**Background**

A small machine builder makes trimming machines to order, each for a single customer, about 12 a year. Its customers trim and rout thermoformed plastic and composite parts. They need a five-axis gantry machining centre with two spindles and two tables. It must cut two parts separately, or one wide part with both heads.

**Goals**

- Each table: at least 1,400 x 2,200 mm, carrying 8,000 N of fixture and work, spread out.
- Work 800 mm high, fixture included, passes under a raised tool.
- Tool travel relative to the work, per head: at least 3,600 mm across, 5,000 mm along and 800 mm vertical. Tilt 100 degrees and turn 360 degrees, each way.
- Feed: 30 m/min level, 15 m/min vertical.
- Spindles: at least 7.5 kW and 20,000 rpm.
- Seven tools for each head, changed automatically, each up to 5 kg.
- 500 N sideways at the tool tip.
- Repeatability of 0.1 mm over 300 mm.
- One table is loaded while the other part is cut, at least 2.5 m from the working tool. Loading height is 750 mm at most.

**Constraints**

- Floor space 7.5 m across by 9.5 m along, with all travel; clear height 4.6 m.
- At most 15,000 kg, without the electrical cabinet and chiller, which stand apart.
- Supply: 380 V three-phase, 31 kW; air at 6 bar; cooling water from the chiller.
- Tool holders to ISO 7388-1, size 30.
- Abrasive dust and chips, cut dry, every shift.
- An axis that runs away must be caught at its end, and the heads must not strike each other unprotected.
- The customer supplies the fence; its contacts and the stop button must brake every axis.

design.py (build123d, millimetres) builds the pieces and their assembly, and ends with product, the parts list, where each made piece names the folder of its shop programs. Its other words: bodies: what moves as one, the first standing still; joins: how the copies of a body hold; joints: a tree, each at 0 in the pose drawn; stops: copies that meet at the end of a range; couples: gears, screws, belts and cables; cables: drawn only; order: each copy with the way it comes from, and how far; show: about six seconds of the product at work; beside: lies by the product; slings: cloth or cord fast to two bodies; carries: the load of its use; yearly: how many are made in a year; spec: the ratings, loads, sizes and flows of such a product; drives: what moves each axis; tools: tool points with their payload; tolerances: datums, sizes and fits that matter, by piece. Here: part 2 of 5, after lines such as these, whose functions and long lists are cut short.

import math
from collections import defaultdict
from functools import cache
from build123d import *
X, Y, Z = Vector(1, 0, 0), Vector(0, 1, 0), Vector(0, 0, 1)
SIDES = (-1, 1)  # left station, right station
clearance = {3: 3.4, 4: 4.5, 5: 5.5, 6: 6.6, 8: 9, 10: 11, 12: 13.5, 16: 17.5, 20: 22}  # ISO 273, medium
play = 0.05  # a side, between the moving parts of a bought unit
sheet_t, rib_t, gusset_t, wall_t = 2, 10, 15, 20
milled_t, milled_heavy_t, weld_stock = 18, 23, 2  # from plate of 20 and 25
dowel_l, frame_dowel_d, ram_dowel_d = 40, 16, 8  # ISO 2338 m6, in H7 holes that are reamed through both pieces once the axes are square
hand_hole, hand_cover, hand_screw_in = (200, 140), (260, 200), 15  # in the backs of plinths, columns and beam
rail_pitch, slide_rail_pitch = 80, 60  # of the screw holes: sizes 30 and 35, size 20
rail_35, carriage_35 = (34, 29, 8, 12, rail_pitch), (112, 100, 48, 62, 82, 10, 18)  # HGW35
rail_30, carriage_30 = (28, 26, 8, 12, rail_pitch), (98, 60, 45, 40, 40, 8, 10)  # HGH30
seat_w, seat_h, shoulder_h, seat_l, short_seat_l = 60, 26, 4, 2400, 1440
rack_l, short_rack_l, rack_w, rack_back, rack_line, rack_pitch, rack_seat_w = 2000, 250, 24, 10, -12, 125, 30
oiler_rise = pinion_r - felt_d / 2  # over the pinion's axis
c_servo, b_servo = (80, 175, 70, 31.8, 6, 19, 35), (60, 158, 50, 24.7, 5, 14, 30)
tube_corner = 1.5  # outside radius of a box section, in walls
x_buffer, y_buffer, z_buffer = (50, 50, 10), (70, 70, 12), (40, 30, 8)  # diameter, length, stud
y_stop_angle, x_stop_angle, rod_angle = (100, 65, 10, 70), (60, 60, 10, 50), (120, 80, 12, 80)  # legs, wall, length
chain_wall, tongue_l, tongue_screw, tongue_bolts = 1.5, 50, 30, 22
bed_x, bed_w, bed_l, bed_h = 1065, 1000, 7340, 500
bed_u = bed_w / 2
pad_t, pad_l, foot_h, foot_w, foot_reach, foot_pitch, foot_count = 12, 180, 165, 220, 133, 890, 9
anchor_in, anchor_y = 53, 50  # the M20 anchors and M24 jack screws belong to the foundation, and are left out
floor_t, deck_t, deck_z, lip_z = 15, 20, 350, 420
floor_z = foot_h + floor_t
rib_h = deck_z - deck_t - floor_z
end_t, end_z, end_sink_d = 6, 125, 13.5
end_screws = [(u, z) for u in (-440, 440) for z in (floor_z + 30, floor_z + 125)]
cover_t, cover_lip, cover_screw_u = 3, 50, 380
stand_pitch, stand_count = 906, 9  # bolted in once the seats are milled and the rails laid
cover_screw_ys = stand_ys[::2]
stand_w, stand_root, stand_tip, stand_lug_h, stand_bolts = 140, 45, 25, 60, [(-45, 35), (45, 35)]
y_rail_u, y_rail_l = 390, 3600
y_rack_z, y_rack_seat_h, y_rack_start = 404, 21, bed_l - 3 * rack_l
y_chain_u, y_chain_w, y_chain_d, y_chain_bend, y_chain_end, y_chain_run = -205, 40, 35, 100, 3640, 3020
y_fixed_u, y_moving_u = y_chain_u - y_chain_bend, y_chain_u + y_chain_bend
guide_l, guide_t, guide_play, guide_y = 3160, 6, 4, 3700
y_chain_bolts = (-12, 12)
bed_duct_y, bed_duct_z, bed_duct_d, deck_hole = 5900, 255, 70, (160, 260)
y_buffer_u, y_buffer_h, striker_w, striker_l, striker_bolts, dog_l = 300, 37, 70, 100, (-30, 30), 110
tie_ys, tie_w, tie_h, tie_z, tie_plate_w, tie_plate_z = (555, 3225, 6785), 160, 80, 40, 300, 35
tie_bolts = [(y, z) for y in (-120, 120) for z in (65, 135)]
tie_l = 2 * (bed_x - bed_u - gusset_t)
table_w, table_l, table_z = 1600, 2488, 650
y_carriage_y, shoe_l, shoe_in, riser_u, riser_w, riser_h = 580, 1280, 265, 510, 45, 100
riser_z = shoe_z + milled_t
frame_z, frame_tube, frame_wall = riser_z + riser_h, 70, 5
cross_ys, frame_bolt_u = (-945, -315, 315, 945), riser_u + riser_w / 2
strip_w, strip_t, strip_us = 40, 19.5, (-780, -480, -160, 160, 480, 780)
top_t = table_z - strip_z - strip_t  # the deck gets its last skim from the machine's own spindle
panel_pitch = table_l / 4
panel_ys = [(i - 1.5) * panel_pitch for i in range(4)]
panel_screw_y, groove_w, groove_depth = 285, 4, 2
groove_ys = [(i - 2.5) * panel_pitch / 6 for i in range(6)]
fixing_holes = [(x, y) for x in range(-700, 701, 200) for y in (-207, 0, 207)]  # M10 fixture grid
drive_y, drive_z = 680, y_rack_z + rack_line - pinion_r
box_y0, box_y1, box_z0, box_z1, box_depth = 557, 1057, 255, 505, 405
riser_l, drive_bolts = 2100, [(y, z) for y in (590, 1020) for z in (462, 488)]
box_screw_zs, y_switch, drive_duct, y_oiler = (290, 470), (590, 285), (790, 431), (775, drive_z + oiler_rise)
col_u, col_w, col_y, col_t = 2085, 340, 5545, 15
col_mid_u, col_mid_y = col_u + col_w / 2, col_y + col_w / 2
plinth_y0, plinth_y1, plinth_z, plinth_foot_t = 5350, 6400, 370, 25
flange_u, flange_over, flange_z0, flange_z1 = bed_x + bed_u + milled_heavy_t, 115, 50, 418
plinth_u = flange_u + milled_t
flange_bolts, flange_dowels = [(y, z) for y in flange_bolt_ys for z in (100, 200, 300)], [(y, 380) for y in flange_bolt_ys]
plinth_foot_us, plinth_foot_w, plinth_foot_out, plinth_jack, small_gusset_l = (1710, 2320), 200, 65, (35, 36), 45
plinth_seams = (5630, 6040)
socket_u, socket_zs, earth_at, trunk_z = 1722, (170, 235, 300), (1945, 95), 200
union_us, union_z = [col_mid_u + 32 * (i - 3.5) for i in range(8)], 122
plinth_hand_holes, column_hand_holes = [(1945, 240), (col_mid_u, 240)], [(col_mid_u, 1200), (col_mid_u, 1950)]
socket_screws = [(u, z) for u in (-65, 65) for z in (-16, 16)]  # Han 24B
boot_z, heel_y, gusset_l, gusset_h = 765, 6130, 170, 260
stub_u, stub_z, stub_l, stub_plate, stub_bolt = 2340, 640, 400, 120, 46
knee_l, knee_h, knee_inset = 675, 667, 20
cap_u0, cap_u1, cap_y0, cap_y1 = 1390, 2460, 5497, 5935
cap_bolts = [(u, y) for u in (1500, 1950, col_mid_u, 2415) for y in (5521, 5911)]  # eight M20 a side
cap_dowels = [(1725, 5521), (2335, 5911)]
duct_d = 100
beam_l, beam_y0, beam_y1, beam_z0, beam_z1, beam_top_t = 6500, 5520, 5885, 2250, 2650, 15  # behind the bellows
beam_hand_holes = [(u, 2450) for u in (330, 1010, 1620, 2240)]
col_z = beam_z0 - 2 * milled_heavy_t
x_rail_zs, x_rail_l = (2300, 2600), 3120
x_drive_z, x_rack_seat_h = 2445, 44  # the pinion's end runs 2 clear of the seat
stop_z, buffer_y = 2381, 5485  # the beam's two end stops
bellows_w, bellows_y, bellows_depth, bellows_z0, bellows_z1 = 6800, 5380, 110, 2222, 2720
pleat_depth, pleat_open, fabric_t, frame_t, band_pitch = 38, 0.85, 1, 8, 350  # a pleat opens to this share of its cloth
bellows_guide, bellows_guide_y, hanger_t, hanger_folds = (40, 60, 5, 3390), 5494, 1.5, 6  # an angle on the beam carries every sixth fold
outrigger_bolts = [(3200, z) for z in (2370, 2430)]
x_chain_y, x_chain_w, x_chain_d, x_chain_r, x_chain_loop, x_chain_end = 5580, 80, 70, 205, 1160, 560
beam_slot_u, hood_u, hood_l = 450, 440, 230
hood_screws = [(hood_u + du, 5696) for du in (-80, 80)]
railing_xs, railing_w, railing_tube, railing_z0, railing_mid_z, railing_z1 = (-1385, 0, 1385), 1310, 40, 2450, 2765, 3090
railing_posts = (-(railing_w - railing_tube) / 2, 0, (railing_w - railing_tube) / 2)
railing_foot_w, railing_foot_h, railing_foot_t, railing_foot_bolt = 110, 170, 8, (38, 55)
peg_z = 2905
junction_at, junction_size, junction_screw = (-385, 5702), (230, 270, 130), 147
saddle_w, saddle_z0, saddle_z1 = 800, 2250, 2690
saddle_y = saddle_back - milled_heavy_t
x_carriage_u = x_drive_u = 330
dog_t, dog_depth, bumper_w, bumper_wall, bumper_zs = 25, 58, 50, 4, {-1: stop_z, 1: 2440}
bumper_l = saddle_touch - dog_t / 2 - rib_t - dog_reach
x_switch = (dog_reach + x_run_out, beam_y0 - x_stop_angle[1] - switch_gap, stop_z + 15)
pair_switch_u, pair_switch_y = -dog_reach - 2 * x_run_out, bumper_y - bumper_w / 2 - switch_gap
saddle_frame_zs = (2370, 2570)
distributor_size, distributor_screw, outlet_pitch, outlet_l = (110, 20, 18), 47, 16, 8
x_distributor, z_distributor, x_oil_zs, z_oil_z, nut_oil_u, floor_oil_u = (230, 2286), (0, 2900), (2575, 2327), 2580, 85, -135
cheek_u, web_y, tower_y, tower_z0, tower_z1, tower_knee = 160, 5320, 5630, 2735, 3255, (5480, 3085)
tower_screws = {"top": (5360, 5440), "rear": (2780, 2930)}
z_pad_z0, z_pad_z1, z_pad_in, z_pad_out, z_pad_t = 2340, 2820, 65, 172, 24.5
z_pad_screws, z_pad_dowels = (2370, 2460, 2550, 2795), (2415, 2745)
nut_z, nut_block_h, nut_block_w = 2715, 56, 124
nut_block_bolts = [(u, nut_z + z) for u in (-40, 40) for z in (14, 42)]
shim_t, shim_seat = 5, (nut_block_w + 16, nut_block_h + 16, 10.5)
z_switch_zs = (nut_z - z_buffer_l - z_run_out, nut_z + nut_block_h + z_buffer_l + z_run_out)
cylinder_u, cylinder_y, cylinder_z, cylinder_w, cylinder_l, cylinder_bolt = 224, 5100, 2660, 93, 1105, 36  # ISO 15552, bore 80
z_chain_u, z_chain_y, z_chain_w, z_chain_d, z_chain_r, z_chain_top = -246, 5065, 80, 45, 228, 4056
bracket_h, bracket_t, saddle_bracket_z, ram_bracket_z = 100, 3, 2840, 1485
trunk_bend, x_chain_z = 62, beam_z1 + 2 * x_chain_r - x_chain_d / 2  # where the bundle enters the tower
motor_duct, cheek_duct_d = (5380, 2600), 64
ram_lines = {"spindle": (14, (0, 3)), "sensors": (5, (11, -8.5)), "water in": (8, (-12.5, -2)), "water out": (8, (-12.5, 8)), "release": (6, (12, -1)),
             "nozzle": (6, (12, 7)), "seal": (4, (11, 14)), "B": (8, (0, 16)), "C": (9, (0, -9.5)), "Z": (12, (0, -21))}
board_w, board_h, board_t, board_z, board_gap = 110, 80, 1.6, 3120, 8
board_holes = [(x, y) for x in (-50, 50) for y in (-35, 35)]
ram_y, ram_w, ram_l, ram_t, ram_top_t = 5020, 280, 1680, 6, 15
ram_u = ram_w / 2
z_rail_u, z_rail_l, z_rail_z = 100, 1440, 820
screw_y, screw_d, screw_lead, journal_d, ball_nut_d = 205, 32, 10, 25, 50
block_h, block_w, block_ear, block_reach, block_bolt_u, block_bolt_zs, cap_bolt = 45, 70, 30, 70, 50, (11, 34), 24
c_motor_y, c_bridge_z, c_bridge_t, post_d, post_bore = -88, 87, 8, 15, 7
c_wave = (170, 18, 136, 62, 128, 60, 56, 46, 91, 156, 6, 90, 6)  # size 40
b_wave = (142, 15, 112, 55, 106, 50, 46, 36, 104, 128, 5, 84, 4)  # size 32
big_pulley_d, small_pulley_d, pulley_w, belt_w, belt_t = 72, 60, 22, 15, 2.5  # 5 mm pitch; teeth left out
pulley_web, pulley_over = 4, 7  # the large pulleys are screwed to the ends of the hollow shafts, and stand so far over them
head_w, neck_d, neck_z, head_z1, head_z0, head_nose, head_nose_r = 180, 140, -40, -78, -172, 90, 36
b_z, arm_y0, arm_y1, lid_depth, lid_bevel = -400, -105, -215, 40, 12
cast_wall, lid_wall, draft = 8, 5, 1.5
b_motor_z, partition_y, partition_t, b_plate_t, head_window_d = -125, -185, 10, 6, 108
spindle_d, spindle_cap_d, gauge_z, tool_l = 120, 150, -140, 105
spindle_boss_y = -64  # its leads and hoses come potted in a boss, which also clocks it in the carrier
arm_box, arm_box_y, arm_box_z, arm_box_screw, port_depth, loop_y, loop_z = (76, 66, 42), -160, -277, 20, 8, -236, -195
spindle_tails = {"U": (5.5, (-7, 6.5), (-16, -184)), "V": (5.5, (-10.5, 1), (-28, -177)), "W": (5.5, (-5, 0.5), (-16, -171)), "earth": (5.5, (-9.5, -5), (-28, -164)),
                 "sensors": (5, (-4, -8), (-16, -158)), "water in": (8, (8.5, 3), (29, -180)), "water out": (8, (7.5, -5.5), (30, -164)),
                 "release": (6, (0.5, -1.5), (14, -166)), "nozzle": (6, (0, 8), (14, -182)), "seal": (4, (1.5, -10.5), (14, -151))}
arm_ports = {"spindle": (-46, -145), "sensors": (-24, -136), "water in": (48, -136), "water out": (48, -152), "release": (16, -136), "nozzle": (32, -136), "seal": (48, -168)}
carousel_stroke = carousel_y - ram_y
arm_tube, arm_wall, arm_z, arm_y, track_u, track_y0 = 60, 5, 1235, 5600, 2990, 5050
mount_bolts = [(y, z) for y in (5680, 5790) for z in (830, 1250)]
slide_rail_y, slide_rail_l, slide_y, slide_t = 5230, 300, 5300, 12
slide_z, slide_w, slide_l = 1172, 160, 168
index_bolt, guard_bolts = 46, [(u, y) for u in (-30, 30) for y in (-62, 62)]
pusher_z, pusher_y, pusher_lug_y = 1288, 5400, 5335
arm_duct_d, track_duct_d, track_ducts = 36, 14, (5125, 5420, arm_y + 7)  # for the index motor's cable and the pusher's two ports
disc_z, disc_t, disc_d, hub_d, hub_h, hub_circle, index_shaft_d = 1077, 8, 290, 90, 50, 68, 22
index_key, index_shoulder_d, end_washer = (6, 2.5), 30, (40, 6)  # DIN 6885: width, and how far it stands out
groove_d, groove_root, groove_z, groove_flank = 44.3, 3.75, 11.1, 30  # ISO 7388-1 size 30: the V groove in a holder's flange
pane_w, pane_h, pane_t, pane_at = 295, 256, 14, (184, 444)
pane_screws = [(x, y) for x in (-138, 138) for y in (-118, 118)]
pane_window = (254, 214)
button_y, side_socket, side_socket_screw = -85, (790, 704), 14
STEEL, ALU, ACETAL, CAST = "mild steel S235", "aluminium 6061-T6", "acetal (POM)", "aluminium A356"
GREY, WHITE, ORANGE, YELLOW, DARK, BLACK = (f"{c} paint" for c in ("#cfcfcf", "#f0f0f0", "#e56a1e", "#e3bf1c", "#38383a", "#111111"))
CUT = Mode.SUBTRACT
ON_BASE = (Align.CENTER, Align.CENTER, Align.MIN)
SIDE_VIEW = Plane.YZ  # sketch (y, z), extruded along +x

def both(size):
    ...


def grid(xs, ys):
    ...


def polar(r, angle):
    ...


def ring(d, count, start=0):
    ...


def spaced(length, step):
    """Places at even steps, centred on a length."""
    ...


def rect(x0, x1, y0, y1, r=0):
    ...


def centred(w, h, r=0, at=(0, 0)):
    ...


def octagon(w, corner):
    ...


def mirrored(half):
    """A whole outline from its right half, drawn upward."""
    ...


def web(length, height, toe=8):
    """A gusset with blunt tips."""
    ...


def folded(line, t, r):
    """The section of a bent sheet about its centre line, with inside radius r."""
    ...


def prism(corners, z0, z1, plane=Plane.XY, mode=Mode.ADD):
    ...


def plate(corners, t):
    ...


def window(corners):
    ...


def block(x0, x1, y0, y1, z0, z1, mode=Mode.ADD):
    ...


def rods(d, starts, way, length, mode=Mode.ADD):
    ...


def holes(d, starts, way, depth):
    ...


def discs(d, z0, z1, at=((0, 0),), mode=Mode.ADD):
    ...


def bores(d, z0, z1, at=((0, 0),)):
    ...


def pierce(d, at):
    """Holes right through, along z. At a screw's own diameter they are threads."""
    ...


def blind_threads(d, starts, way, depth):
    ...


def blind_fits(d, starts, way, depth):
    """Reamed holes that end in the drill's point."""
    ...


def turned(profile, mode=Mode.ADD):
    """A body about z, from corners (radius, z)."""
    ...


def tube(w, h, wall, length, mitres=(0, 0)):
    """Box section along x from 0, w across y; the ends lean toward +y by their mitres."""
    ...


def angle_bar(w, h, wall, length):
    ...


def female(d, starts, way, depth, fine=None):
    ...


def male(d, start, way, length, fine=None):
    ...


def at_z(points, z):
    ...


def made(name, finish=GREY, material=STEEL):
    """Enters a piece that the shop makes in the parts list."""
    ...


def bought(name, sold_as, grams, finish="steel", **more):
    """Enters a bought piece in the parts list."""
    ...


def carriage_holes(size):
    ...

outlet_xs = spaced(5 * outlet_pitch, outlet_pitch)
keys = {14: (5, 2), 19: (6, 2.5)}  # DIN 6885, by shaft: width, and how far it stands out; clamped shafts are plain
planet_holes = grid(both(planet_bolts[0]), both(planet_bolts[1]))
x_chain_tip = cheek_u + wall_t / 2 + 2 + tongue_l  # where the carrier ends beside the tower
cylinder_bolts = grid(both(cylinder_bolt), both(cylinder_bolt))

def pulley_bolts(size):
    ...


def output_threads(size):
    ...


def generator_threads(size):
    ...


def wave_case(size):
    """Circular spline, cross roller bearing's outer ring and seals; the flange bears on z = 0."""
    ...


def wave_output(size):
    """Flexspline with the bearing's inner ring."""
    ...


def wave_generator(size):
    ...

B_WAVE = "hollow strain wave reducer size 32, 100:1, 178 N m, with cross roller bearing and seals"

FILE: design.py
@bought("B reducer", B_WAVE, 2900)
def make_b_reducer():
    return wave_case(b_wave)


@bought("B output", B_WAVE, 1600, threads=output_threads(b_wave))
def make_b_output():
    return wave_output(b_wave)


@bought("B wave generator", B_WAVE, 500, threads=generator_threads(b_wave))
def make_b_wave_generator():
    return wave_generator(b_wave)


def pulley_rim(d, flanges):
    discs(d, *both(pulley_w / 2))
    for s in flanges:
        discs(d + 7, *sorted((s * pulley_w / 2, s * (pulley_w / 2 - 1.5))))


def shaft_pulley(size):
    """Piloted on the hollow shaft; four screws draw its web onto the shaft's end."""
    seat_z = pulley_w / 2 - pulley_over
    with BuildPart() as p:
        pulley_rim(big_pulley_d, [-1])
        pierce(size[7], [(0, 0)])
        bores(size[6], -pulley_w, seat_z)
        bores(size[6] + 2, seat_z + pulley_web, pulley_w)
        bores(clearance[3], seat_z, pulley_w, pulley_bolts(size))
    return p.part


def motor_pulley(bore):
    """Keyed; its two flanges keep the belt on."""
    with BuildPart() as p:
        pulley_rim(small_pulley_d, SIDES)
        pierce(bore, [(0, 0)])
        block(-bore / 2 - keys[bore][1] - 0.3, 0, *both(keys[bore][0] / 2 + 0.02), -pulley_w, pulley_w, CUT)
        holes(5, [(0, 0, 0)], X, small_pulley_d / 2)
    return p.part


def pulley_thread(bore):
    return female(5, [(small_pulley_d / 2, 0, 0)], -X, (small_pulley_d - bore) / 2)


@bought("C pulley", "timing pulley 5M, 45 teeth, pilot 56, web with four holes", 110, "aluminium")
def make_c_pulley():
    return shaft_pulley(c_wave)


@bought("C motor pulley", "timing pulley 5M, 38 teeth, two flanges, bore 19 with keyway", 150, "aluminium", threads=pulley_thread(c_servo[5]))
def make_c_motor_pulley():
    return motor_pulley(c_servo[5])


@bought("B pulley", "timing pulley 5M, 45 teeth, pilot 46, web with four holes", 150, "aluminium")
def make_b_pulley():
    return shaft_pulley(b_wave)


@bought("B motor pulley", "timing pulley 5M, 38 teeth, two flanges, bore 14 with keyway", 160, "aluminium", threads=pulley_thread(b_servo[5]))
def make_b_motor_pulley():
    return motor_pulley(b_servo[5])


def belt(distance):
    """Round the large pulley at the origin and the small one on +x."""
    with BuildPart() as p:
        for grow, mode in ((belt_t, Mode.ADD), (0.02, CUT)):
            big, small = big_pulley_d / 2 + grow, small_pulley_d / 2 + grow
            angle = math.degrees(math.acos((big - small) / distance))
            (bx, by), (sx, sy) = polar(big, angle), polar(small, angle)
            with BuildSketch():
                with BuildLine():
                    ThreePointArc((bx, by), (-big, 0), (bx, -by))
                    Line((bx, -by), (distance + sx, -sy))
                    ThreePointArc((distance + sx, -sy), (distance + small, 0), (distance + sx, sy))
                    Line((distance + sx, sy), (bx, by))
                make_face()
            extrude(amount=belt_w / 2, both=True, mode=mode)
    return p.part


@bought("C belt", "timing belt 385-5M-15", 20, "black rubber", material="rubber")
def make_c_belt():
    return belt(-c_motor_y)


@bought("B belt", "timing belt 760-5M-15", 38, "black rubber", material="rubber")
def make_b_belt():
    return belt(b_motor_z - b_z)


# ---------------------------------------------------------------- spindle and tools
SPINDLE = "motor spindle 8.5 kW 380 V, 24000 rpm, ISO 30, water cooled, with drawbar, clamp sensors, sealing air, and flying leads and hoses at the side"
taper = [(15.875, 0), (8.82, 48.4)]  # ISO 30, 7:24
pull_stud = [(4.5, 48.4), (4.5, 64), (6.5, 67), (6.5, 72), (0, 72)]


@bought("Spindle", SPINDLE, 13500, "#c9c9c9 paint")
def make_spindle():
    body, cap = spindle_d / 2, spindle_cap_d / 2
    with BuildPart() as p:
        turned([(0, 180), (cap - 8, 180), (cap, 172), (cap, 96), (cap - 6, 90), (body, 90), (body, -66), (68, -66), (68, -74), (50, -74),
                (50, -100), (34, -136), (0, -136)])
        rods(b_wave[5] - 0.2, [(0, 0, 0)], -Y, -spindle_boss_y)
        bores(50 + 2 * play, -136, 150)
        bores(71, -41, 71)
    return p.part


@bought("Spindle shaft", SPINDLE, 5200)
def make_spindle_shaft():
    with BuildPart() as p:
        discs(50, gauge_z, 150 - play)
        discs(70, -40, 70)
        turned([(r, z + gauge_z) for r, z in [(0, 0), *taper, (8.82, 74), (0, 74)]], CUT)
    return p.part


def tool_holder():
    """Flange to ISO 7388-1 and ER32 nut; the gauge line is at z = 0."""
    mouth = groove_root / 2 + (25 - groove_d / 2) * math.tan(math.radians(groove_flank))
    groove = [(25, -groove_z - mouth), (groove_d / 2, -groove_z - groove_root / 2), (groove_d / 2, groove_root / 2 - groove_z), (25, mouth - groove_z)]
    turned([*taper, *pull_stud, (0, -55), (21, -55), (25, -51), (25, -34), (20, -34), (20, -19.1), (25, -19.1), *groove, (25, -3.2), (15.875, -3.2)])


@bought("Cutter chuck", "ISO 30 collet chuck ER32 with 10 mm router cutter", 780)
def make_cutter_chuck():
    with BuildPart() as p:
        tool_holder()
        turned([(0, -55), (5, -55), (5, -tool_l), (0, 1 - tool_l)])  # flutes left out
    return p.part


@bought("Saw chuck", "ISO 30 collet chuck ER32 with gang saw arbor", 1250)
def make_saw_chuck():
    with BuildPart() as p:
        tool_holder()
        discs(10, -160, -55)
        for z in (-70, -99, -128, -157):
            turned([(0, z - 2), (40, z - 1), (47, z), (40, z + 1), (0, z + 2)])
    return p.part


nozzle_leans = (0, 0, 0, 0, 0, 0, 0, 0, 0, 12, 28, 44, 60)  # of each link toward the cutter, on +x; the tip stays clear of the largest saw
nozzle_ways = [Vector(math.sin(math.radians(angle)), 0, -math.cos(math.radians(angle))) for angle in nozzle_leans]
nozzle_links = [Plane(origin=sum(nozzle_ways[:i], Vector()) * 14 - Z * 3, z_dir=way) for i, way in enumerate(nozzle_ways)]


@bought("Nozzle", "jointed air nozzle, acetal, M10 stud", 28, "#1d2fa8 plastic", material=ACETAL, threads=male(10, (0, 0, 0), Z, 10))
def make_nozzle():
    with BuildPart() as p:
        discs(10, -4, 10)
        with Locations(*nozzle_links[:-1]):
            Cone(8, 4.5, 16, align=ON_BASE)
        with Locations(nozzle_links[-1]):
            Cone(6, 2, 18, align=ON_BASE)
        bores(4.4, -4, 10)
        with Locations(*[link.offset(-1) for link in nozzle_links]):
            Cone(2, 1.5, 16, align=ON_BASE, mode=CUT)
        holes(2.8, [nozzle_links[-1].origin], nozzle_ways[-1], 20)
    return p.part


nozzle_fitting_h = 14


@bought("Nozzle fitting", "straight push-in fitting, 6 mm, M10", 14, "nickel", threads=male(10, (0, 0, 0), -Z, 8))
def make_nozzle_fitting():
    with BuildPart() as p:
        discs(10, -8, 0)
        prism(ring(15, 6), 0, nozzle_fitting_h)
        pierce(4.4, [(0, 0)])
        bores(6.1, 4, nozzle_fitting_h)
    return p.part


arm_box_x = head_w / 2 - cast_wall - arm_box[0] / 2


def arm_box_threads(side):
    return female(5, [(side * arm_box[0] / 2, y, 0) for y in both(arm_box_screw)], X * -side, 10)


def arm_junction(side):
    """Its ports look up; it is screwed to the arm's side wall."""
    ports = [(d, at) for d, _, at in spindle_tails.values()] + [(ram_lines[line][0], at) for line, at in arm_ports.items()]
    with BuildPart() as p:
        plate(centred(*arm_box[:2], 4), arm_box[2])
        holes(5, [thread["from"] for thread in arm_box_threads(side)], X * -side, 10)
        for d, (x, y) in ports:
            if x * side > 0:
                bores(d + 0.2, arm_box[2] / 2 - port_depth, arm_box[2] / 2, [(x - side * arm_box_x, y - arm_box_y)])
    return p.part


@bought("Terminal box", "sealed junction box IP67 with glands, four 6 mm2 and eight signal terminals, 500 V 41 A", 190, "#8d9095 plastic", material="PA6", threads=arm_box_threads(-1))
def make_terminal_box():
    return arm_junction(-1)


@bought("Hose manifold", "five-way block of self-sealing push-in unions for water and air, 10 bar", 260, "black plastic", material=ACETAL, threads=arm_box_threads(1))
def make_hose_manifold():
    return arm_junction(1)


@bought("Head plug", "snap-in blanking plug for a 108 hole", 45, "#e56a1e plastic", material="LDPE")
def make_head_plug():
    r, bead = head_window_d / 2 - 0.1, cast_wall + 1.5
    with BuildPart() as p:
        turned([(0, -3), (r + 6, -3, 1), (r + 6, 0), (r, 0), (r, bead), (r + 0.6, bead + 0.6), (r - 0.5, bead + 4), (r - 2, bead + 4), (r - 2, 0), (0, 0)])
    return p.part


# ---------------------------------------------------------------- carousel drive
def snap_bush(hole_d, wall=arm_wall):
    r, bead = hole_d / 2 - 0.1, -wall - 0.1
    with BuildPart() as p:
        turned([(r - 1.2, 1.5, 0.6), (r + 2, 1.5, 0.6), (r + 2, 0), (r, 0), (r, bead), (r + 0.45, bead - 0.3), (r - 0.4, bead - 2.5), (r - 1.2, bead - 2.5)])
    return p.part


@bought("Cable bush", "snap-in cable bush for a 14 hole in a 5 wall", 0.6, "black plastic", material="PA6")
def make_cable_bush():
    return snap_bush(track_duct_d)


@bought("Duct bush", "snap-in cable bush for a 36 hole in a 5 wall", 1.7, "black plastic", material="PA6")
def make_duct_bush():
    return snap_bush(arm_duct_d)


@bought("Floor bush", "snap-in cable bush for a 14 hole in a 6 wall", 0.7, "black plastic", material="PA6")
def make_floor_bush():
    return snap_bush(oil_hole_d, ram_t)


@bought("Tube plug", "rubber end plug for box section 60 x 60 x 5", 20, "#e4e4e4 rubber", material="rubber EPDM")
def make_tube_plug():
    inside = arm_tube - 2 * arm_wall
    with BuildPart() as p:
        prism(centred(arm_tube, arm_tube, tube_corner * arm_wall), 0, 3)
        prism(centred(inside + 1, inside + 1, 3), -8, 0)
        prism(centred(inside - 7, inside - 7, 2), -8, 0, mode=CUT)
    return p.part


INDEXER = "geared servo motor 200 W 400 V, 50:1, 25 N m, absolute encoder, with output bearings"
PUSHER = "air cylinder ISO 6432, 25 x 165, 6 bar, with adjustable end cushions and two reed switches"
rod_end = pusher_lug_y - pusher_y - rib_t - 6
index_bolts = grid(both(index_bolt), both(index_bolt))
index_z = slide_z + slide_t


@bought("Index motor", INDEXER, 4300, WHITE)
def make_index_motor():
    with BuildPart() as p:
        prism(centred(112, 112, 8), 0, 12)
        prism(octagon(104, 25), 12, 60)
        prism(octagon(112, 32), 60, 170)
        turned([(0, 170), (40, 170), (40, 222, 6), (0, 222)])
        discs(70, -5, 0)
        block(-18, 18, 56, 76, 120, 160)  # plug
        pierce(clearance[6], index_bolts)
        bores(index_shaft_d + 2 * play, -5, 55)
    return p.part


index_end, index_shoulder = disc_z + 1 - index_z, disc_z + disc_t + hub_h - index_z


@bought("Index shaft", INDEXER, 620, threads=female(8, [(0, 0, index_end)], Z, 19))
def make_index_shaft():
    with BuildPart() as p:
        discs(index_shaft_d - 0.03, index_end, 55 - play)
        discs(index_shoulder_d, index_shoulder, -6)
        block(*both(index_key[0] / 2 - 0.02), 0, index_shaft_d / 2 + index_key[1], index_shoulder - hub_h + 5, index_shoulder - 5)
        bores(8, index_end, index_end + 19)  # DIN 332 centre hole
    return p.part


@bought("Pusher", PUSHER, 300, "aluminium", threads=male(22, (0, 0, 0), -Z, 14, 1.5))
def make_pusher():
    with BuildPart() as p:
        discs(22, -14, 0)
        discs(30, 0, 225)
        bores(10 + 2 * play, -14, 20)
        bores(25, 20, 20 + carousel_stroke + 15)
    return p.part


@bought("Pusher rod", PUSHER, 220, "chrome", threads=male(10, (0, 0, rod_end), Z, 22, 1.25))
def make_pusher_rod():
    with BuildPart() as p:
        discs(10, rod_end, 20 + carousel_stroke)
        discs(25 - 2 * play, 20 + carousel_stroke, 20 + carousel_stroke + 15)
    return p.part


# ---------------------------------------------------------------- electrical parts
@bought("Socket", "heavy-duty keyed socket Han 24B, bulkhead housing with modular inserts, 500 V, 70 A power and 10 A signal contacts", 330, "#8d9095 paint")
def make_socket():
    with BuildPart() as p:
        prism(centred(140, 44, 4), 0, 5)
        prism(centred(116, 42, 6), 5, 29)
        prism(centred(104, 34, 4), -20, 0)
        prism(centred(108, 34, 4), 15, 29, mode=CUT)
        pierce(clearance[4], socket_screws)
    return p.part


@bought("Hose coupling", "self-sealing bulkhead quick coupling for water or air, M16 x 1.5, 10 bar", 70, "nickel", threads=male(16, (0, 0, 0), -Z, 20, 1.5))
def make_hose_coupling():
    with BuildPart() as p:
        discs(16, -20, 0)
        prism(ring(22, 6), 0, 8)
        discs(20, 8, 32)
        bores(11, 14, 32)
    return p.part


@bought("Earth stud", "earth stud M8 with collar, lugs and nuts, brass", 26, "brass", threads=male(8, (0, 0, 0), -Z, col_t + 10))
def make_earth_stud():
    with BuildPart() as p:
        discs(8, -col_t - 10, 22)
        prism(ring(15, 6), 0, 8)
    return p.part


@bought("Lubricator", "central oil pump 24 V 20 W, 2 litre, with level switch", 4200, GREY)
def make_lubricator():
    w, d, h = junction_size
    with BuildPart() as p:
        prism(centred(w, d, 6), 0, h)
        prism(centred(w - 40, d + 48, 6), 0, 4)
        pierce(clearance[6], grid([0], both(junction_screw)))
    return p.part


@bought("Board spacer", "nylon spacer 3.2 x 6 x 8", 0.2, "white plastic", material="PA6")
def make_board_spacer():
    with BuildPart() as p:
        discs(6, 0, board_gap)
        pierce(3.2, [(0, 0)])
    return p.part


buttons = {"Stop button": [(-110, button_y + 8)], "Blue button": [(-68, button_y), (112, button_y - 8)],
           "Green button": [(-30, button_y), (112, button_y + 32)], "Selector": [(20, button_y - 8), (64, button_y - 8)]}
button_holes = [at for row in buttons.values() for at in row]


def pane():
    prism(centred(pane_w, pane_h, 6), 0, pane_t)
    prism(centred(pane_window[0] - 4, pane_window[1] - 4, 4), -32, 0)
    pierce(clearance[3], pane_screws)
    bores(6.5, pane_t - 5, pane_t, pane_screws)


@bought("Screen", "CNC display unit 12 inch, 24 V 25 W", 2600, "#161616 plastic")
def make_screen():
    with BuildPart() as p:
        pane()
        prism(centred(246, 186, 2, (0, 8)), pane_t - 3, pane_t, mode=CUT)
    return p.part


@bought("Keyboard", "machine operator panel 24 V 5 W, with seven 22 mm button seats", 1800, "#161616 plastic",
        threads=female(22, at_z(button_holes, pane_t), -Z, 20, 1.5))
def make_keyboard():
    with BuildPart() as p:
        pane()
        pierce(22, button_holes)
        with Locations((0, 45, pane_t)):
            with GridLocations(30, 28, 8, 4):
                Box(24, 22, 1.2, align=ON_BASE)
    return p.part


def button(profile):
    with BuildPart() as p:
        turned([(0, -18), (11, -18), (11, 0), (14.5, 0), (14.5, 6), *profile])
    return p.part


BUTTON = dict(threads=male(22, (0, 0, 0), -Z, 18, 1.5))


@bought("Stop button", "emergency stop button 22 mm, two NC contacts, 24 V 3 A", 45, "#d41c1c plastic", **BUTTON)
def make_stop_button():
    return button([(9, 6), (9, 18), (20, 18), (20, 30, 8), (0, 30)])


@bought("Blue button", "push button 22 mm, blue, 24 V 3 A", 22, "#2038b8 plastic", **BUTTON)
def make_blue_button():
    return button([(11, 6), (11, 11, 2), (0, 11)])


@bought("Green button", "push button 22 mm, green, 24 V 3 A", 22, "#86d040 plastic", **BUTTON)
def make_green_button():
    return button([(11, 6), (11, 11, 2), (0, 11)])


@bought("Selector", "rotary override switch 22 mm, 24 V", 25, "black plastic", **BUTTON)
def make_selector():
    return button([(11, 6), (9, 20, 2), (0, 20)])


@bought("Console socket", "round keyed flange socket, 19 poles, 24 V 3 A", 30, "black plastic")
def make_console_socket():
    with BuildPart() as p:
        turned([(0, -18), (9.5, -18), (9.5, 0), (19, 0), (19, 3), (10, 3), (10, 8), (8, 8), (8, 2), (0, 2)])
        pierce(clearance[3], grid(both(side_socket_screw), [0]))
    return p.part


# ---------------------------------------------------------------- beds and ties
@made("Bed floor")
def make_bed_floor():
    with BuildPart() as p:
        plate(rect(-bed_u, bed_u, 0, bed_l), floor_t)
    return p.part


def foot_cheek(reach):
    h = foot_h - 2 * pad_t
    toe = [(bed_u + reach, 0), (bed_u + reach, 8)] if reach else [(bed_u, 0)]
    with BuildPart() as p:
        plate([*toe, (bed_u, h), (-bed_u, h), (-bed_u - foot_reach, 8), (-bed_u - foot_reach, 0)], rib_t)
    return p.part


@made("Foot cheek")
def make_foot_cheek():
    return foot_cheek(foot_reach)


@made("Short foot cheek")
def make_short_foot_cheek():
    return foot_cheek(0)


@made("Foot web")
def make_foot_web():
    with BuildPart() as p:
        plate(rect(*both(foot_w / 2 - rib_t), 0, foot_h - 2 * pad_t), rib_t)
    return p.part


def foot_sole(reach):
    ends = [s * (bed_u + foot_reach - anchor_in) for s in (SIDES if reach else [-1])]
    with BuildPart() as p:
        plate(rect(-bed_u - foot_reach, bed_u + reach, *both(foot_w / 2)), pad_t)
        pierce(26, grid(ends, [-anchor_y]))
        pierce(24, grid(ends, [anchor_y]))
    return p.part


@made("Foot sole")
def make_foot_sole():
    return foot_sole(foot_reach)


@made("Short foot sole")
def make_short_foot_sole():
    return foot_sole(0)


@made("Foot pad")
def make_foot_pad():
    with BuildPart() as p:
        plate(rect(-pad_l, 0, *both(foot_w / 2)), pad_t)
        pierce(clearance[20], [(-anchor_in, -anchor_y)])  # anchor bolt
        pierce(24, [(-anchor_in, anchor_y)])  # M24 jack screw
    return p.part


@made("Plain foot pad")
def make_plain_foot_pad():  # beside a plinth, whose own jack screws and anchors serve this side of the bed
    with BuildPart() as p:
        plate(rect(-pad_l, 0, *both(foot_w / 2)), pad_t)
    return p.part


@made("Bed rib")
def make_bed_rib():
    with BuildPart() as p:
        plate(rect(*both(bed_u - wall_t), 0, rib_h), rib_t)
    return p.part


@made("Bed end rib")
def make_bed_end_rib():
    with BuildPart() as p:
        plate(rect(*both(bed_u - wall_t), 0, rib_h), rib_t)
        pierce(6, [(u, z - floor_z) for u, z in end_screws])
    return p.part


@made("Bed inner wall")
def make_bed_inner_wall():
    with BuildPart() as p:
        plate(rect(0, bed_l, 0, lip_z - floor_z), wall_t)
    return p.part


@made("Bed outer wall")
def make_bed_outer_wall():
    with BuildPart() as p:
        plate(rect(0, bed_l, 0, lip_z - floor_z), wall_t)
        pierce(bed_duct_d, [(bed_duct_y, bed_duct_z - floor_z)])
    return p.part


y_chain_screws = [(y_fixed_u, y_chain_end + tongue_l / 2 + y) for y in y_chain_bolts]


@made("Bed deck")
def make_bed_deck():
    with BuildPart() as p:
        plate(rect(*both(bed_u - wall_t), 0, bed_l), deck_t)
        window(centred(*deck_hole, 20, (y_fixed_u + deck_hole[0] / 2 - 25, bed_duct_y)))  # hand hole, through which the table's cables rise
        pierce(5, y_chain_screws)
    return p.part


@made("Chain guide")
def make_chain_guide():
    with BuildPart() as p:
        block(0, guide_l, 0, y_chain_w, *both(guide_t / 2))
    return p.part


def seat(length, w, h, shoulder, screw, step):
    """A bar with a milled face and a datum shoulder on its +y side."""
    with BuildPart() as p:
        block(-length / 2, length / 2, -w / 2, w / 2, 0, h + shoulder_h)
        block(-length, length, -w, shoulder, h, h + shoulder_h, CUT)
        pierce(screw, grid(spaced(length, step), [0]))
    return p.part


@made("Rail seat")
def make_rail_seat():
    return seat(seat_l, seat_w, seat_h, rail_35[0] / 2, 8, rail_pitch)


@made("Short rail seat")
def make_short_rail_seat():
    return seat(short_seat_l, seat_w, seat_h, rail_35[0] / 2, 8, rail_pitch)


@made("Y rack seat")
def make_y_rack_seat():
    return seat(rack_l, rack_seat_w, y_rack_seat_h, rack_back, 6, rack_pitch)


@made("X rack seat")
def make_x_rack_seat():
    return seat(rack_l, rack_seat_w, x_rack_seat_h, rack_back, 6, rack_pitch)


@made("Short rack seat")
def make_short_rack_seat():
    return seat(short_rack_l, rack_seat_w, x_rack_seat_h, rack_back, 6, rack_pitch)


stand_h = bed_h - cover_t - deck_z


@made("Cover stand")
def make_cover_stand():  # bears a step of 1000 N at its tip with 85 MPa
    reach = bed_u - cover_t - 2
    with BuildPart() as p:
        plate(mirrored([(stand_w / 2, 0), (stand_w / 2, stand_h - stand_root, 10), (reach, stand_h - stand_tip), (reach, stand_h)]), gusset_t)
        pierce(clearance[12], stand_bolts)
        blind_threads(5, [(u, stand_h, 0) for u in both(cover_screw_u)], -Y, 12)
    return p.part


@made("Stand lug")
def make_stand_lug():
    with BuildPart() as p:
        plate(rect(*both(stand_w / 2), 0, stand_lug_h), wall_t)
        pierce(12, stand_bolts)
    return p.part


@made("Cover spine")
def make_cover_spine():  # keeps the cover from sagging
    with BuildPart() as p:
        plate(rect(gusset_t / 2 + wall_t, stand_pitch - gusset_t / 2 - 1, 0, stand_h), ram_t)
    return p.part


@made("Bed cover", WHITE)
def make_bed_cover():
    with BuildPart() as p:
        plate(rect(-bed_u, bed_u, 0, bed_l), cover_t)
        pierce(clearance[5], grid(both(cover_screw_u), cover_screw_ys))
    return p.part


@made("Cover lip", WHITE)
def make_cover_lip():  # longer than the brake, so welded on in place of a fold
    with BuildPart() as p:
        plate(rect(0, bed_l, cover_t, cover_lip), cover_t)
    return p.part


@made("Cover clip")
def make_cover_clip():
    with BuildPart() as p:
        plate(centred(60, 30, 3), ram_t)
        pierce(clearance[5], [(0, 0)])
    return p.part


@made("Bed end plate", WHITE)
def make_bed_end_plate():
    with BuildPart() as p:
        plate(rect(-bed_u, bed_u, end_z, bed_h), end_t)
        pierce(clearance[6], end_screws)
        with Locations(*at_z(end_screws, end_t / 2)):
            CounterSinkHole(clearance[6] / 2, end_sink_d / 2, end_t, 90)
    return p.part


def buffer_lug(size, height, stud):
    with BuildPart() as p:
        angle_bar(*size)
        holes(stud, [(0, height, 0)], X, size[2])
    return p.part


@made("Y buffer lug")
def make_y_buffer_lug():
    return buffer_lug(y_stop_angle, y_buffer_h, y_buffer[2])


@made("X buffer lug")
def make_x_buffer_lug():
    return buffer_lug(x_stop_angle, beam_y0 - buffer_y, x_buffer[2])


@made("Stop gusset")
def make_stop_gusset():  # on the beam, its edge keeps the limit switch tripped up to the buffer's full squeeze
    with BuildPart() as p:
        plate(rect(0, x_stop_angle[0] - x_stop_angle[2], 0, x_stop_angle[1] - x_stop_angle[2]), rib_t)
    return p.part


@made("Switch dog")
def make_switch_dog():  # both are faced with the rack's seats, so that the one switch finds them at the same gap
    with BuildPart() as p:
        plate(centred(dog_l, 30, 3), rib_t)
    return p.part


flange_outline = rect(plinth_y0 - flange_over, plinth_y1 + flange_over, flange_z0, flange_z1)


@made("Bed pad")
def make_bed_pad():
    with BuildPart() as p:
        plate(flange_outline, milled_heavy_t)
        pierce(16, flange_bolts)
        pierce(frame_dowel_d, flange_dowels)
        pierce(bed_duct_d, [(bed_duct_y, bed_duct_z)])
    return p.part


@made("Tie lug")
def make_tie_lug():
    with BuildPart() as p:
        plate(rect(*both(tie_plate_w / 2), tie_plate_z, foot_h), wall_t)
        pierce(16, tie_bolts)
    return p.part


@made("Tie tube")
def make_tie_tube():
    with BuildPart() as p:
        tube(tie_w, tie_h, 5, tie_l)
    return p.part


@made("Tie plate")
def make_tie_plate():
    with BuildPart() as p:
        plate(rect(*both(tie_plate_w / 2), tie_plate_z - 5, foot_h), gusset_t)
        pierce(clearance[16], tie_bolts)
    return p.part


@made("Tie gusset")
def make_tie_gusset():
    with BuildPart() as p:
        plate(web(200, foot_h - tie_z - tie_h), rib_t)
    return p.part


# ---------------------------------------------------------------- tables
shoe_screws = [(y_rail_u + u, cy + y) for cy in both(y_carriage_y) for y, u in carriage_holes(carriage_35)]

@made("Table shoe")
def make_table_shoe():
    with BuildPart() as p:
        plate(rect(shoe_in, riser_u + riser_w, *both(shoe_l / 2)), milled_t)
        pierce(clearance[10], shoe_screws)
        pierce(clearance[12], grid([y_buffer_u], striker_bolts))  # for the striker under the outer shoe, and the chain's tab under the inner one
    return p.part


@made("Shoe striker")
def make_shoe_striker():  # covers the whole face of either buffer
    with BuildPart() as p:
        block(*both(striker_l / 2), *both(striker_w / 2), -striker_w, 0)
        blind_threads(12, [(y, 0, 0) for y in striker_bolts], -Z, 24)
    return p.part


@made("Table riser")
def make_table_riser():  # its top and the shoe's underside are milled parallel once the two are welded
    with BuildPart() as p:
        block(*both(riser_l / 2), 0, riser_h, *both(riser_w / 2))
        blind_threads(12, [(y, riser_h, 0) for y in cross_ys], -Y, 24)
        pierce(10, [(y, z - riser_z) for y, z in drive_bolts])
    return p.part


@made("Chain tab")
def make_chain_tab():
    with BuildPart() as p:
        plate(rect(-y_buffer_u - striker_w / 2, y_moving_u + y_chain_d / 2 - bracket_t - 1, *both(striker_l / 2)), gusset_t)
        pierce(12, grid([-y_buffer_u], striker_bolts))
        pierce(5, grid([y_moving_u], y_chain_bolts))
    return p.part


@made("Table side tube", WHITE)
def make_table_side_tube():
    with BuildPart() as p:
        tube(frame_tube, frame_tube, frame_wall, table_l - frame_tube, (45, -45))
    return p.part


@made("Table end tube", WHITE)
def make_table_end_tube():
    with BuildPart() as p:
        tube(frame_tube, frame_tube, frame_wall, table_w - frame_tube, (45, -45))
    return p.part


@made("Table cross tube", WHITE)
def make_table_cross_tube():
    length = table_w - 2 * frame_tube
    bolts = grid([length / 2 + u for u in both(frame_bolt_u)], [0])
    with BuildPart() as p:
        tube(frame_tube, frame_tube, frame_wall, length)
        pierce(clearance[12], bolts)
        bores(22, 0, frame_tube, bolts)  # lets the screw's head down to the lower wall
    return p.part


top_screw_ys = [y + dy for y in panel_ys for dy in both(panel_screw_y)]


@made("Table strip", WHITE)
def make_table_strip():  # all six are milled to one plane on the welded frame
    with BuildPart() as p:
        block(*both(table_l / 2), *both(strip_w / 2), *both(strip_t / 2))
        pierce(8, grid(top_screw_ys, [0]))
    return p.part


top_screws = grid(strip_us, both(panel_screw_y))
top_head_d, top_sunk = 15, 9


@made("Table top", "#e3e6ee aluminium", ALU)
def make_table_top():
    with BuildPart() as p:
        block(*both(table_w / 2), *both(panel_pitch / 2 - 0.5), 0, top_t)
        for y in groove_ys:  # for sealing cord round vacuum fixtures
            block(-table_w, table_w, y - groove_w / 2, y + groove_w / 2, top_t - groove_depth, top_t, CUT)
        pierce(10, fixing_holes)
        pierce(clearance[8], top_screws)
        bores(top_head_d, top_t - top_sunk, top_t, top_screws)
    return p.part


@made("Y drive plate")
def make_y_drive_plate():
    with BuildPart() as p:
        plate(rect(box_y0, box_y1, box_z0 + 3, box_z1 - 3), wall_t)
        pierce(112, [(drive_y, drive_z)])
        pierce(8, [(drive_y + y, drive_z + z) for z, y in planet_holes])
        pierce(clearance[10], drive_bolts)
        pierce(12, [y_switch, y_oiler])  # M12 x 1
        pierce(40, [drive_duct])
        blind_threads(5, [(box_y0, z, 0) for z in box_screw_zs], X, 12)
        blind_threads(5, [(box_y1, z, 0) for z in box_screw_zs], -X, 12)
    return p.part


box_w, box_h = box_y1 - box_y0, box_z1 - box_z0


@made("Drive box", WHITE)
def make_drive_box():
    x, y = (box_w + sheet_t) / 2, box_depth - sheet_t / 2
    with BuildPart() as p:
        plate(folded([(-x, 0), (-x, y), (x, y), (x, 0)], sheet_t, sheet_t), box_h)
        holes(clearance[5], [(-box_w, wall_t / 2, z - box_z0 - box_h / 2) for z in box_screw_zs], X, 2 * box_w)
    return p.part


@made("Drive box lid", WHITE)
def make_drive_box_lid():
    x, y = box_w / 2, box_depth - sheet_t
    with BuildPart() as p:
        plate([(-x, 0), (x, 0), (x, y, sheet_t), (-x, y, sheet_t)], sheet_t)
    return p.part


@made("Drive box lip", WHITE)
def make_drive_box_lip():
    with BuildPart() as p:
        plate(rect(0, box_depth - 2 * sheet_t, 0, 30), sheet_t)
    return p.part


# ---------------------------------------------------------------- plinths and columns
col_out = col_u + col_w
plinth_top_z = plinth_z - wall_t
plinth_wall = rect(plinth_u, col_out, plinth_foot_t, plinth_top_z)


def hand_screws(centres):
    return [(u + du, z + dz) for u, z in centres for du, dz in grid(*(both(size / 2 - hand_screw_in) for size in hand_cover))]


def hand_holes(centres):
    """The harness is drawn in and tied down through these; edge strip, which lines every opening that it passes, is left out"""
    for centre in centres:
        window(centred(*hand_hole, 20, centre))
    pierce(6, hand_screws(centres))


@made("Hand hole cover")
def make_hand_hole_cover():
    with BuildPart() as p:
        plate(centred(*hand_cover, 10), sheet_t)
        pierce(clearance[6], hand_screws([(0, 0)]))
    return p.part


@made("Plinth flange")
def make_plinth_flange():
    with BuildPart() as p:
        plate(flange_outline, milled_t)
        pierce(clearance[16], flange_bolts)
        pierce(frame_dowel_d, flange_dowels)
        pierce(bed_duct_d, [(bed_duct_y, bed_duct_z)])
    return p.part


@made("Plinth top")
def make_plinth_top():
    with BuildPart() as p:
        plate(rect(plinth_u, col_out, plinth_y0, plinth_y1), wall_t)
        pierce(duct_d + 60, [(col_mid_u, col_mid_y)])
    return p.part


@made("Plinth front")
def make_plinth_front():
    with BuildPart() as p:
        plate(plinth_wall, col_t)
    return p.part


@made("Plinth back")
def make_plinth_back():
    with BuildPart() as p:
        plate(plinth_wall, col_t)
        for z in socket_zs:
            window(centred(108, 38, 4, (socket_u, z)))
            pierce(4, [(socket_u + du, z + dz) for du, dz in socket_screws])
        pierce(8, [earth_at])
        pierce(16, grid(union_us, [union_z]))  # M16 x 1.5
        hand_holes(plinth_hand_holes)
    return p.part


def plinth_side(y0, y1):
    with BuildPart() as p:
        plate(rect(y0, y1, plinth_foot_t, plinth_top_z), col_t)
    return p.part


@made("Plinth fore wall")
def make_plinth_fore_wall():
    return plinth_side(plinth_y0 + col_t, plinth_seams[0])


@made("Plinth wall")
def make_plinth_wall():
    return plinth_side(*plinth_seams)


@made("Plinth aft wall")
def make_plinth_aft_wall():
    return plinth_side(plinth_seams[1], plinth_y1 - col_t)


@made("Plinth rib")
def make_plinth_rib():  # under the column's inner wall
    with BuildPart() as p:
        plate(rect(plinth_y0 + col_t, plinth_y1 - col_t, plinth_foot_t, plinth_top_z), col_t)
        window(centred(500, 140, 50, (col_mid_y + 350, trunk_z)))
    return p.part


@made("Plinth foot")
def make_plinth_foot():
    with BuildPart() as p:
        plate(rect(*both(plinth_foot_w / 2), -65, plinth_foot_out), plinth_foot_t)
        pierce(clearance[20], [(-plinth_jack[0], plinth_jack[1])])  # anchor bolt
        pierce(24, [plinth_jack])  # M24 jack screw
    return p.part


@made("Small gusset")
def make_small_gusset():
    with BuildPart() as p:
        plate(web(small_gusset_l, 80), rib_t)
    return p.part


@made("Column gusset")
def make_column_gusset():
    with BuildPart() as p:
        plate(web(gusset_l, gusset_h, 10), gusset_t)
    return p.part


@made("Boot gusset")
def make_boot_gusset():
    with BuildPart() as p:
        plate(web(wall_t, 125), rib_t)
    return p.part


column_face = rect(col_u, col_out, plinth_z, col_z)


@made("Column face")
def make_column_face():
    with BuildPart() as p:
        plate(column_face, col_t)
    return p.part


@made("Column back")
def make_column_back():
    with BuildPart() as p:
        plate(column_face, col_t)
        hand_holes(column_hand_holes)
    return p.part


column_side = rect(col_y + col_t, col_y + col_w - col_t, plinth_z, col_z)


@made("Column inner side")
def make_column_inner_side():
    with BuildPart() as p:
        plate(column_side, col_t)
    return p.part


@made("Column outer side")
def make_column_outer_side():
    with BuildPart() as p:
        plate(column_side, col_t)
        pierce(12, mount_bolts)
        pierce(arm_duct_d + 8, [(arm_y, arm_z)])
    return p.part


@made("Column rib")
def make_column_rib():
    with BuildPart() as p:
        plate(centred(col_w - 2 * col_t, col_w - 2 * col_t), rib_t)
        pierce(duct_d, [(0, 0)])
    return p.part


stub_bolts = grid(both(stub_bolt), [-stub_bolt]) + [(i * stub_bolt / 2, stub_bolt) for i in range(-2, 3)]


@made("Boot plate")
def make_boot_plate():
    with BuildPart() as p:
        plate(rect(col_u, col_out, plinth_z, boot_z), wall_t)
        pierce(8, [(stub_u + u, stub_z + z) for u, z in stub_bolts])
    return p.part


@made("Column heel")
def make_column_heel():
    y = col_y + col_w
    with BuildPart() as p:
        plate([(y, plinth_z), (heel_y + 130, plinth_z), (heel_y + 130, plinth_z + 10), (heel_y, 650), (heel_y, boot_z), (heel_y - 70, boot_z), (y + 8, 1300), (y, 1300)], col_t)
    return p.part


@made("Heel back")
def make_heel_back():
    with BuildPart() as p:
        plate(rect(col_u + col_t, col_out - col_t, plinth_z, boot_z - col_t), col_t)
    return p.part


@made("Heel top")
def make_heel_top():
    with BuildPart() as p:
        plate(rect(col_u + col_t, col_out - col_t, col_y + col_w, heel_y), col_t)
    return p.part


@made("Knee cheek")
def make_knee_cheek():
    with BuildPart() as p:
        plate(web(knee_l, knee_h), rib_t)
    return p.part


knee_slope = Vector(8 - knee_l, 0, knee_h - 8)


@made("Knee sole")
def make_knee_sole():
    with BuildPart() as p:
        plate(rect(4, knee_slope.length - 4, *both(col_w / 2 - knee_inset - rib_t)), rib_t)
    return p.part


def column_cap(hole_d):
    with BuildPart() as p:
        plate(rect(cap_u0, cap_u1, cap_y0, cap_y1, 5), milled_heavy_t)
        pierce(hole_d, cap_bolts)
        pierce(frame_dowel_d, cap_dowels)
        pierce(duct_d, [(col_mid_u, col_mid_y)])
    return p.part


@made("Column cap")
def make_column_cap():
    return column_cap(clearance[20])


@made("Beam pad")
def make_beam_pad():
    return column_cap(20)


@made("Stub plate")
def make_stub_plate():
    with BuildPart() as p:
        plate(centred(stub_plate, stub_plate, 5), rib_t)
        pierce(clearance[8], stub_bolts)
    return p.part


@made("Stub tube")
def make_stub_tube():  # takes a tool setter, which is an option
    with BuildPart() as p:
        tube(arm_tube, arm_tube, arm_wall, stub_l)
    return p.part


@made("Tube cap", WHITE)
def make_tube_cap():
    with BuildPart() as p:
        plate(centred(arm_tube, arm_tube, tube_corner * arm_wall), 3)
    return p.part


# ---------------------------------------------------------------- beam and railing
beam_wall = rect(*both(beam_l / 2), beam_z0, beam_z1)
beam_flange = rect(*both(beam_l / 2), beam_y0 + wall_t, beam_y1 - wall_t)
beam_rib = rect(beam_y0 + wall_t, beam_y1 - wall_t, beam_z0 + beam_top_t, beam_z1 - beam_top_t)
railing_foot_z, railing_foot_holes = railing_z0 + railing_foot_h / 2, grid(both(railing_foot_bolt[0]), both(railing_foot_bolt[1]))
railing_bolts = [(x + post + dx, railing_foot_z + dz) for x in railing_xs for post in railing_posts for dx, dz in railing_foot_holes]
x_chain_screws = grid([x_chain_end - tongue_screw], [x_chain_y + y for y in both(tongue_bolts)])
lubricator_screws = [(junction_at[0], junction_at[1] + y) for y in both(junction_screw)]


def each_side(points):
    return [(s * u, v) for s in SIDES for u, v in points]


@made("Beam front")
def make_beam_front():
    with BuildPart() as p:
        plate(beam_wall, wall_t)
        pierce(10, each_side(outrigger_bolts))
    return p.part


@made("Beam back")
def make_beam_back():
    with BuildPart() as p:
        plate(beam_wall, wall_t)
        pierce(8, railing_bolts)
        hand_holes(each_side(beam_hand_holes))
    return p.part


@made("Beam bottom")
def make_beam_bottom():
    with BuildPart() as p:
        plate(beam_flange, beam_top_t)
        pierce(duct_d, each_side([(col_mid_u, col_mid_y)]))
        pierce(6, lubricator_screws)
        pierce(30, [junction_at])
    return p.part


@made("Beam top")
def make_beam_top():
    with BuildPart() as p:
        plate(beam_flange, beam_top_t)
        for u in both(beam_slot_u):
            window(rect(u - 55, u + 55, beam_y0, x_chain_y + 32, 20))
        pierce(5, each_side(x_chain_screws + hood_screws))
    return p.part


@made("Beam rib")
def make_beam_rib():
    with BuildPart() as p:
        plate(beam_rib, rib_t)
        window(centred(285, 200, 40, ((beam_y0 + beam_y1) / 2, (beam_z0 + beam_z1) / 2)))
    return p.part


@made("Beam end")
def make_beam_end():
    with BuildPart() as p:
        plate(beam_rib, rib_t)
    return p.part


@made("Bellows guide")
def make_bellows_guide():  # carries the bellows, and closes the slot behind them
    with BuildPart() as p:
        angle_bar(*bellows_guide)
    return p.part


@made("Outrigger", DARK)
def make_outrigger():
    with BuildPart() as p:
        plate(rect(3160, bellows_w / 2, 2340, 2460), rib_t)
        pierce(clearance[10], outrigger_bolts)
    return p.part


@made("Bellows end", DARK)
def make_bellows_end():
    with BuildPart() as p:
        plate(rect(bellows_y, beam_y0 - rib_t, bellows_z0, bellows_z1, 3), frame_t)
    return p.part


@made("Cable hood", WHITE)
def make_cable_hood():
    front, rear, h = beam_y0 + 17, 5680, 74
    with BuildPart() as p:
        prism(folded([(front, 0), (front, h), (rear, h), (rear, sheet_t / 2), (rear + 30, sheet_t / 2)], sheet_t, sheet_t), *both(hood_l / 2), SIDE_VIEW)
        bores(clearance[5], 0, sheet_t, [(u - hood_u, y) for u, y in hood_screws])
    return p.part


railing_wall = 2.5


def railing_post(length, mitre):
    with BuildPart() as p:
        tube(railing_tube, railing_tube, railing_wall, length, (0, mitre))
        if not mitre:
            pierce(6, [(peg_z - railing_z0, 0)])
    return p.part


@made("Railing end post", YELLOW)
def make_railing_end_post():
    return railing_post(railing_z1 - railing_tube / 2 - railing_z0, -45)


@made("Railing mid post", YELLOW)
def make_railing_mid_post():
    return railing_post(railing_z1 - railing_tube - railing_z0, 0)


@made("Railing top", YELLOW)
def make_railing_top():
    with BuildPart() as p:
        tube(railing_tube, railing_tube, railing_wall, railing_w - railing_tube, (45, -45))
    return p.part


@made("Railing bar", YELLOW)
def make_railing_bar():
    with BuildPart() as p:
        tube(railing_tube, railing_tube, railing_wall, railing_posts[2] - railing_tube)
    return p.part


@made("Railing foot", YELLOW)
def make_railing_foot():
    with BuildPart() as p:
        plate(centred(railing_foot_w, railing_foot_h, 8), railing_foot_t)
        pierce(clearance[8], railing_foot_holes)
    return p.part


@bought("Railing peg", "mushroom knob 36 x 90 with M6 stud", 45, "white plastic", material="PA6", threads=male(6, (0, 0, 0), -Z, railing_tube))
def make_railing_peg():
    with BuildPart() as p:
        turned([(0, -railing_tube), (3, -railing_tube), (3, 0), (12, 0), (12, 65), (18, 70), (18, 90, 8), (0, 90)])
    return p.part


# ---------------------------------------------------------------- saddles
saddle_screws = [(cu + u, cz + z) for cu in both(x_carriage_u) for cz in x_rail_zs for u, z in carriage_holes(carriage_35)]
z_pad_y = ram_y + ram_u + carriage_30[2]
cheek_y, cheek_out = z_pad_y + z_pad_t, cheek_u + wall_t / 2
z_chain_rear = z_chain_y + 2 * z_chain_r - z_chain_d  # front wall of the chain's rear run
tower_duct = (z_chain_rear + z_chain_d / 2, saddle_bracket_z + tongue_screw - trunk_bend)
x_outlet_us = [x_distributor[0] + x for x in outlet_xs]
x_oiler, oil_hole_d = (x_outlet_us[2], x_drive_z + oiler_rise), 14
x_oil_holes = grid(x_outlet_us[:2], x_oil_zs[:1]) + grid(x_outlet_us[3:], x_oil_zs[1:])
nut_oil_z, tower_oil_y = nut_z + nut_block_h + 6, web_y + wall_t + distributor_size[2] / 2


def distributor_screws(at):
    return [(at[0] + u, at[1]) for u in both(distributor_screw)]


@made("Saddle plate", BLACK)
def make_saddle_plate():
    with BuildPart() as p:
        plate(rect(*both(saddle_w / 2), saddle_z0, saddle_z1), milled_heavy_t)
        pierce(clearance[10], saddle_screws)
        pierce(112, [(x_drive_u, x_drive_z)])
        pierce(8, [(x_drive_u + u, x_drive_z + z) for z, u in planet_holes])
        pierce(12, [x_switch[::2], *grid([pair_switch_u], bumper_zs.values()), x_oiler])  # M12 x 1
        pierce(10, grid([0], bumper_zs.values()))
        pierce(5, distributor_screws(x_distributor))
        pierce(7, x_oil_holes)
        for s in SIDES:
            blind_threads(6, [(s * saddle_w / 2, z, 0) for z in saddle_frame_zs], X * -s, 12)
    return p.part


def saddle_cheek(ducts):
    """The front edges of both cheeks are milled flat and in line on the welded saddle."""
    with BuildPart() as p:
        plate([(cheek_y, z_pad_z0), (saddle_y, z_pad_z0), (saddle_y, tower_z0, 10), (tower_y, tower_z0), (tower_y, tower_knee[1], 3), (tower_knee[0], tower_z1, 3),
               (web_y, tower_z1), (web_y, z_pad_z1 + 90, 10), (cheek_y, z_pad_z1)], wall_t)
        blind_threads(10, [(cheek_y, z, 0) for z in z_pad_screws], X, 20)
        blind_fits(ram_dowel_d, [(cheek_y, z, 0) for z in z_pad_dowels], X, 20)
        blind_threads(5, [(y, tower_z1, 0) for y in tower_screws["top"]], -Y, 12)
        blind_threads(5, [(tower_y, z, 0) for z in tower_screws["rear"]], -X, 12)
        for d, at in ducts:
            pierce(d, [at])
    return p.part


@made("Inner cheek")
def make_inner_cheek():
    return saddle_cheek([(cheek_duct_d, tower_duct)])


@made("Outer cheek")
def make_outer_cheek():
    return saddle_cheek([(cheek_duct_d, (x_chain_y, x_chain_z)), (50, motor_duct)])


@made("Saddle web")
def make_saddle_web():
    with BuildPart() as p:
        plate(rect(*both(cheek_u - wall_t / 2), z_pad_z0, tower_z1), wall_t)
        prism(centred(*shim_seat, (0, nut_z + nut_block_h / 2)), wall_t / 2 - weld_stock, wall_t, mode=CUT)
        pierce(clearance[10], nut_block_bolts)
        pierce(12, grid([0], z_switch_zs))  # M12 x 1
        pierce(3, [(u, board_z + z) for u, z in board_holes])
        pierce(5, distributor_screws(z_distributor))
        pierce(oil_hole_d, each_side([(z_rail_u, z_oil_z), (nut_oil_u, nut_oil_z)]))
    return p.part


@made("Nut shim", "blackened steel")
def make_nut_shim():  # ground to the gap that is measured with the ram on its guides, so that the nut runs true on the screw
    with BuildPart() as p:
        plate(centred(nut_block_w, nut_block_h, 5, (0, nut_z + nut_block_h / 2)), shim_t)
        pierce(clearance[10], nut_block_bolts)
    return p.part


@made("Saddle floor")
def make_saddle_floor():
    front, throat = ram_y + ram_u + 4, ram_y + screw_y + block_reach + 3
    with BuildPart() as p:
        plate(mirrored([(cheek_out, saddle_y), (cheek_out, front), (120, front), (120, throat, 6)]), ram_t)
        pierce(oil_hole_d, [(floor_oil_u, tower_oil_y)])
    return p.part


@made("Saddle dog")
def make_saddle_dog():  # its foot is milled parallel to the welded arm
    with BuildPart() as p:
        plate(rect(0, dog_depth, bumper_zs[-1] - bumper_w / 2, bumper_zs[1] + bumper_w / 2), dog_t)
        holes(clearance[10], [(0, z, 0) for z in bumper_zs.values()], X, dog_depth)
    return p.part


@made("Bumper arm")
def make_bumper_arm():
    with BuildPart() as p:
        tube(bumper_w, bumper_w, bumper_wall, bumper_l)
    return p.part


@made("Bumper cap")
def make_bumper_cap():
    with BuildPart() as p:
        plate(centred(bumper_w, bumper_w, tube_corner * bumper_wall), rib_t)
        pierce(x_buffer[2], [(0, 0)])
    return p.part


@made("Cylinder shelf", WHITE)
def make_cylinder_shelf():  # faced square to the cheeks' front edges on the welded saddle
    inner, outer, front = z_pad_out + 3, cylinder_u + 52, cylinder_y - 52
    with BuildPart() as p:
        plate([(inner, front, 5), (outer, front, 5), (outer, web_y + 20, 5), (cheek_out, web_y + 20), (cheek_out, cheek_y + 3), (inner, cheek_y + 3)], milled_heavy_t)
        pierce(47, [(cylinder_u, cylinder_y)])
        pierce(clearance[10], [(cylinder_u + u, cylinder_y + y) for u, y in cylinder_bolts])
    return p.part


@made("Shelf gusset")
def make_shelf_gusset():
    with BuildPart() as p:
        plate(web(95, 75), rib_t)
    return p.part


@made("Chain lug", DARK)
def make_chain_lug():
    with BuildPart() as p:
        plate(rect(cheek_out, x_chain_tip - 2, *both(x_chain_w / 2)), ram_t)
        pierce(5, grid([x_chain_tip - tongue_screw], both(tongue_bolts)))
    return p.part
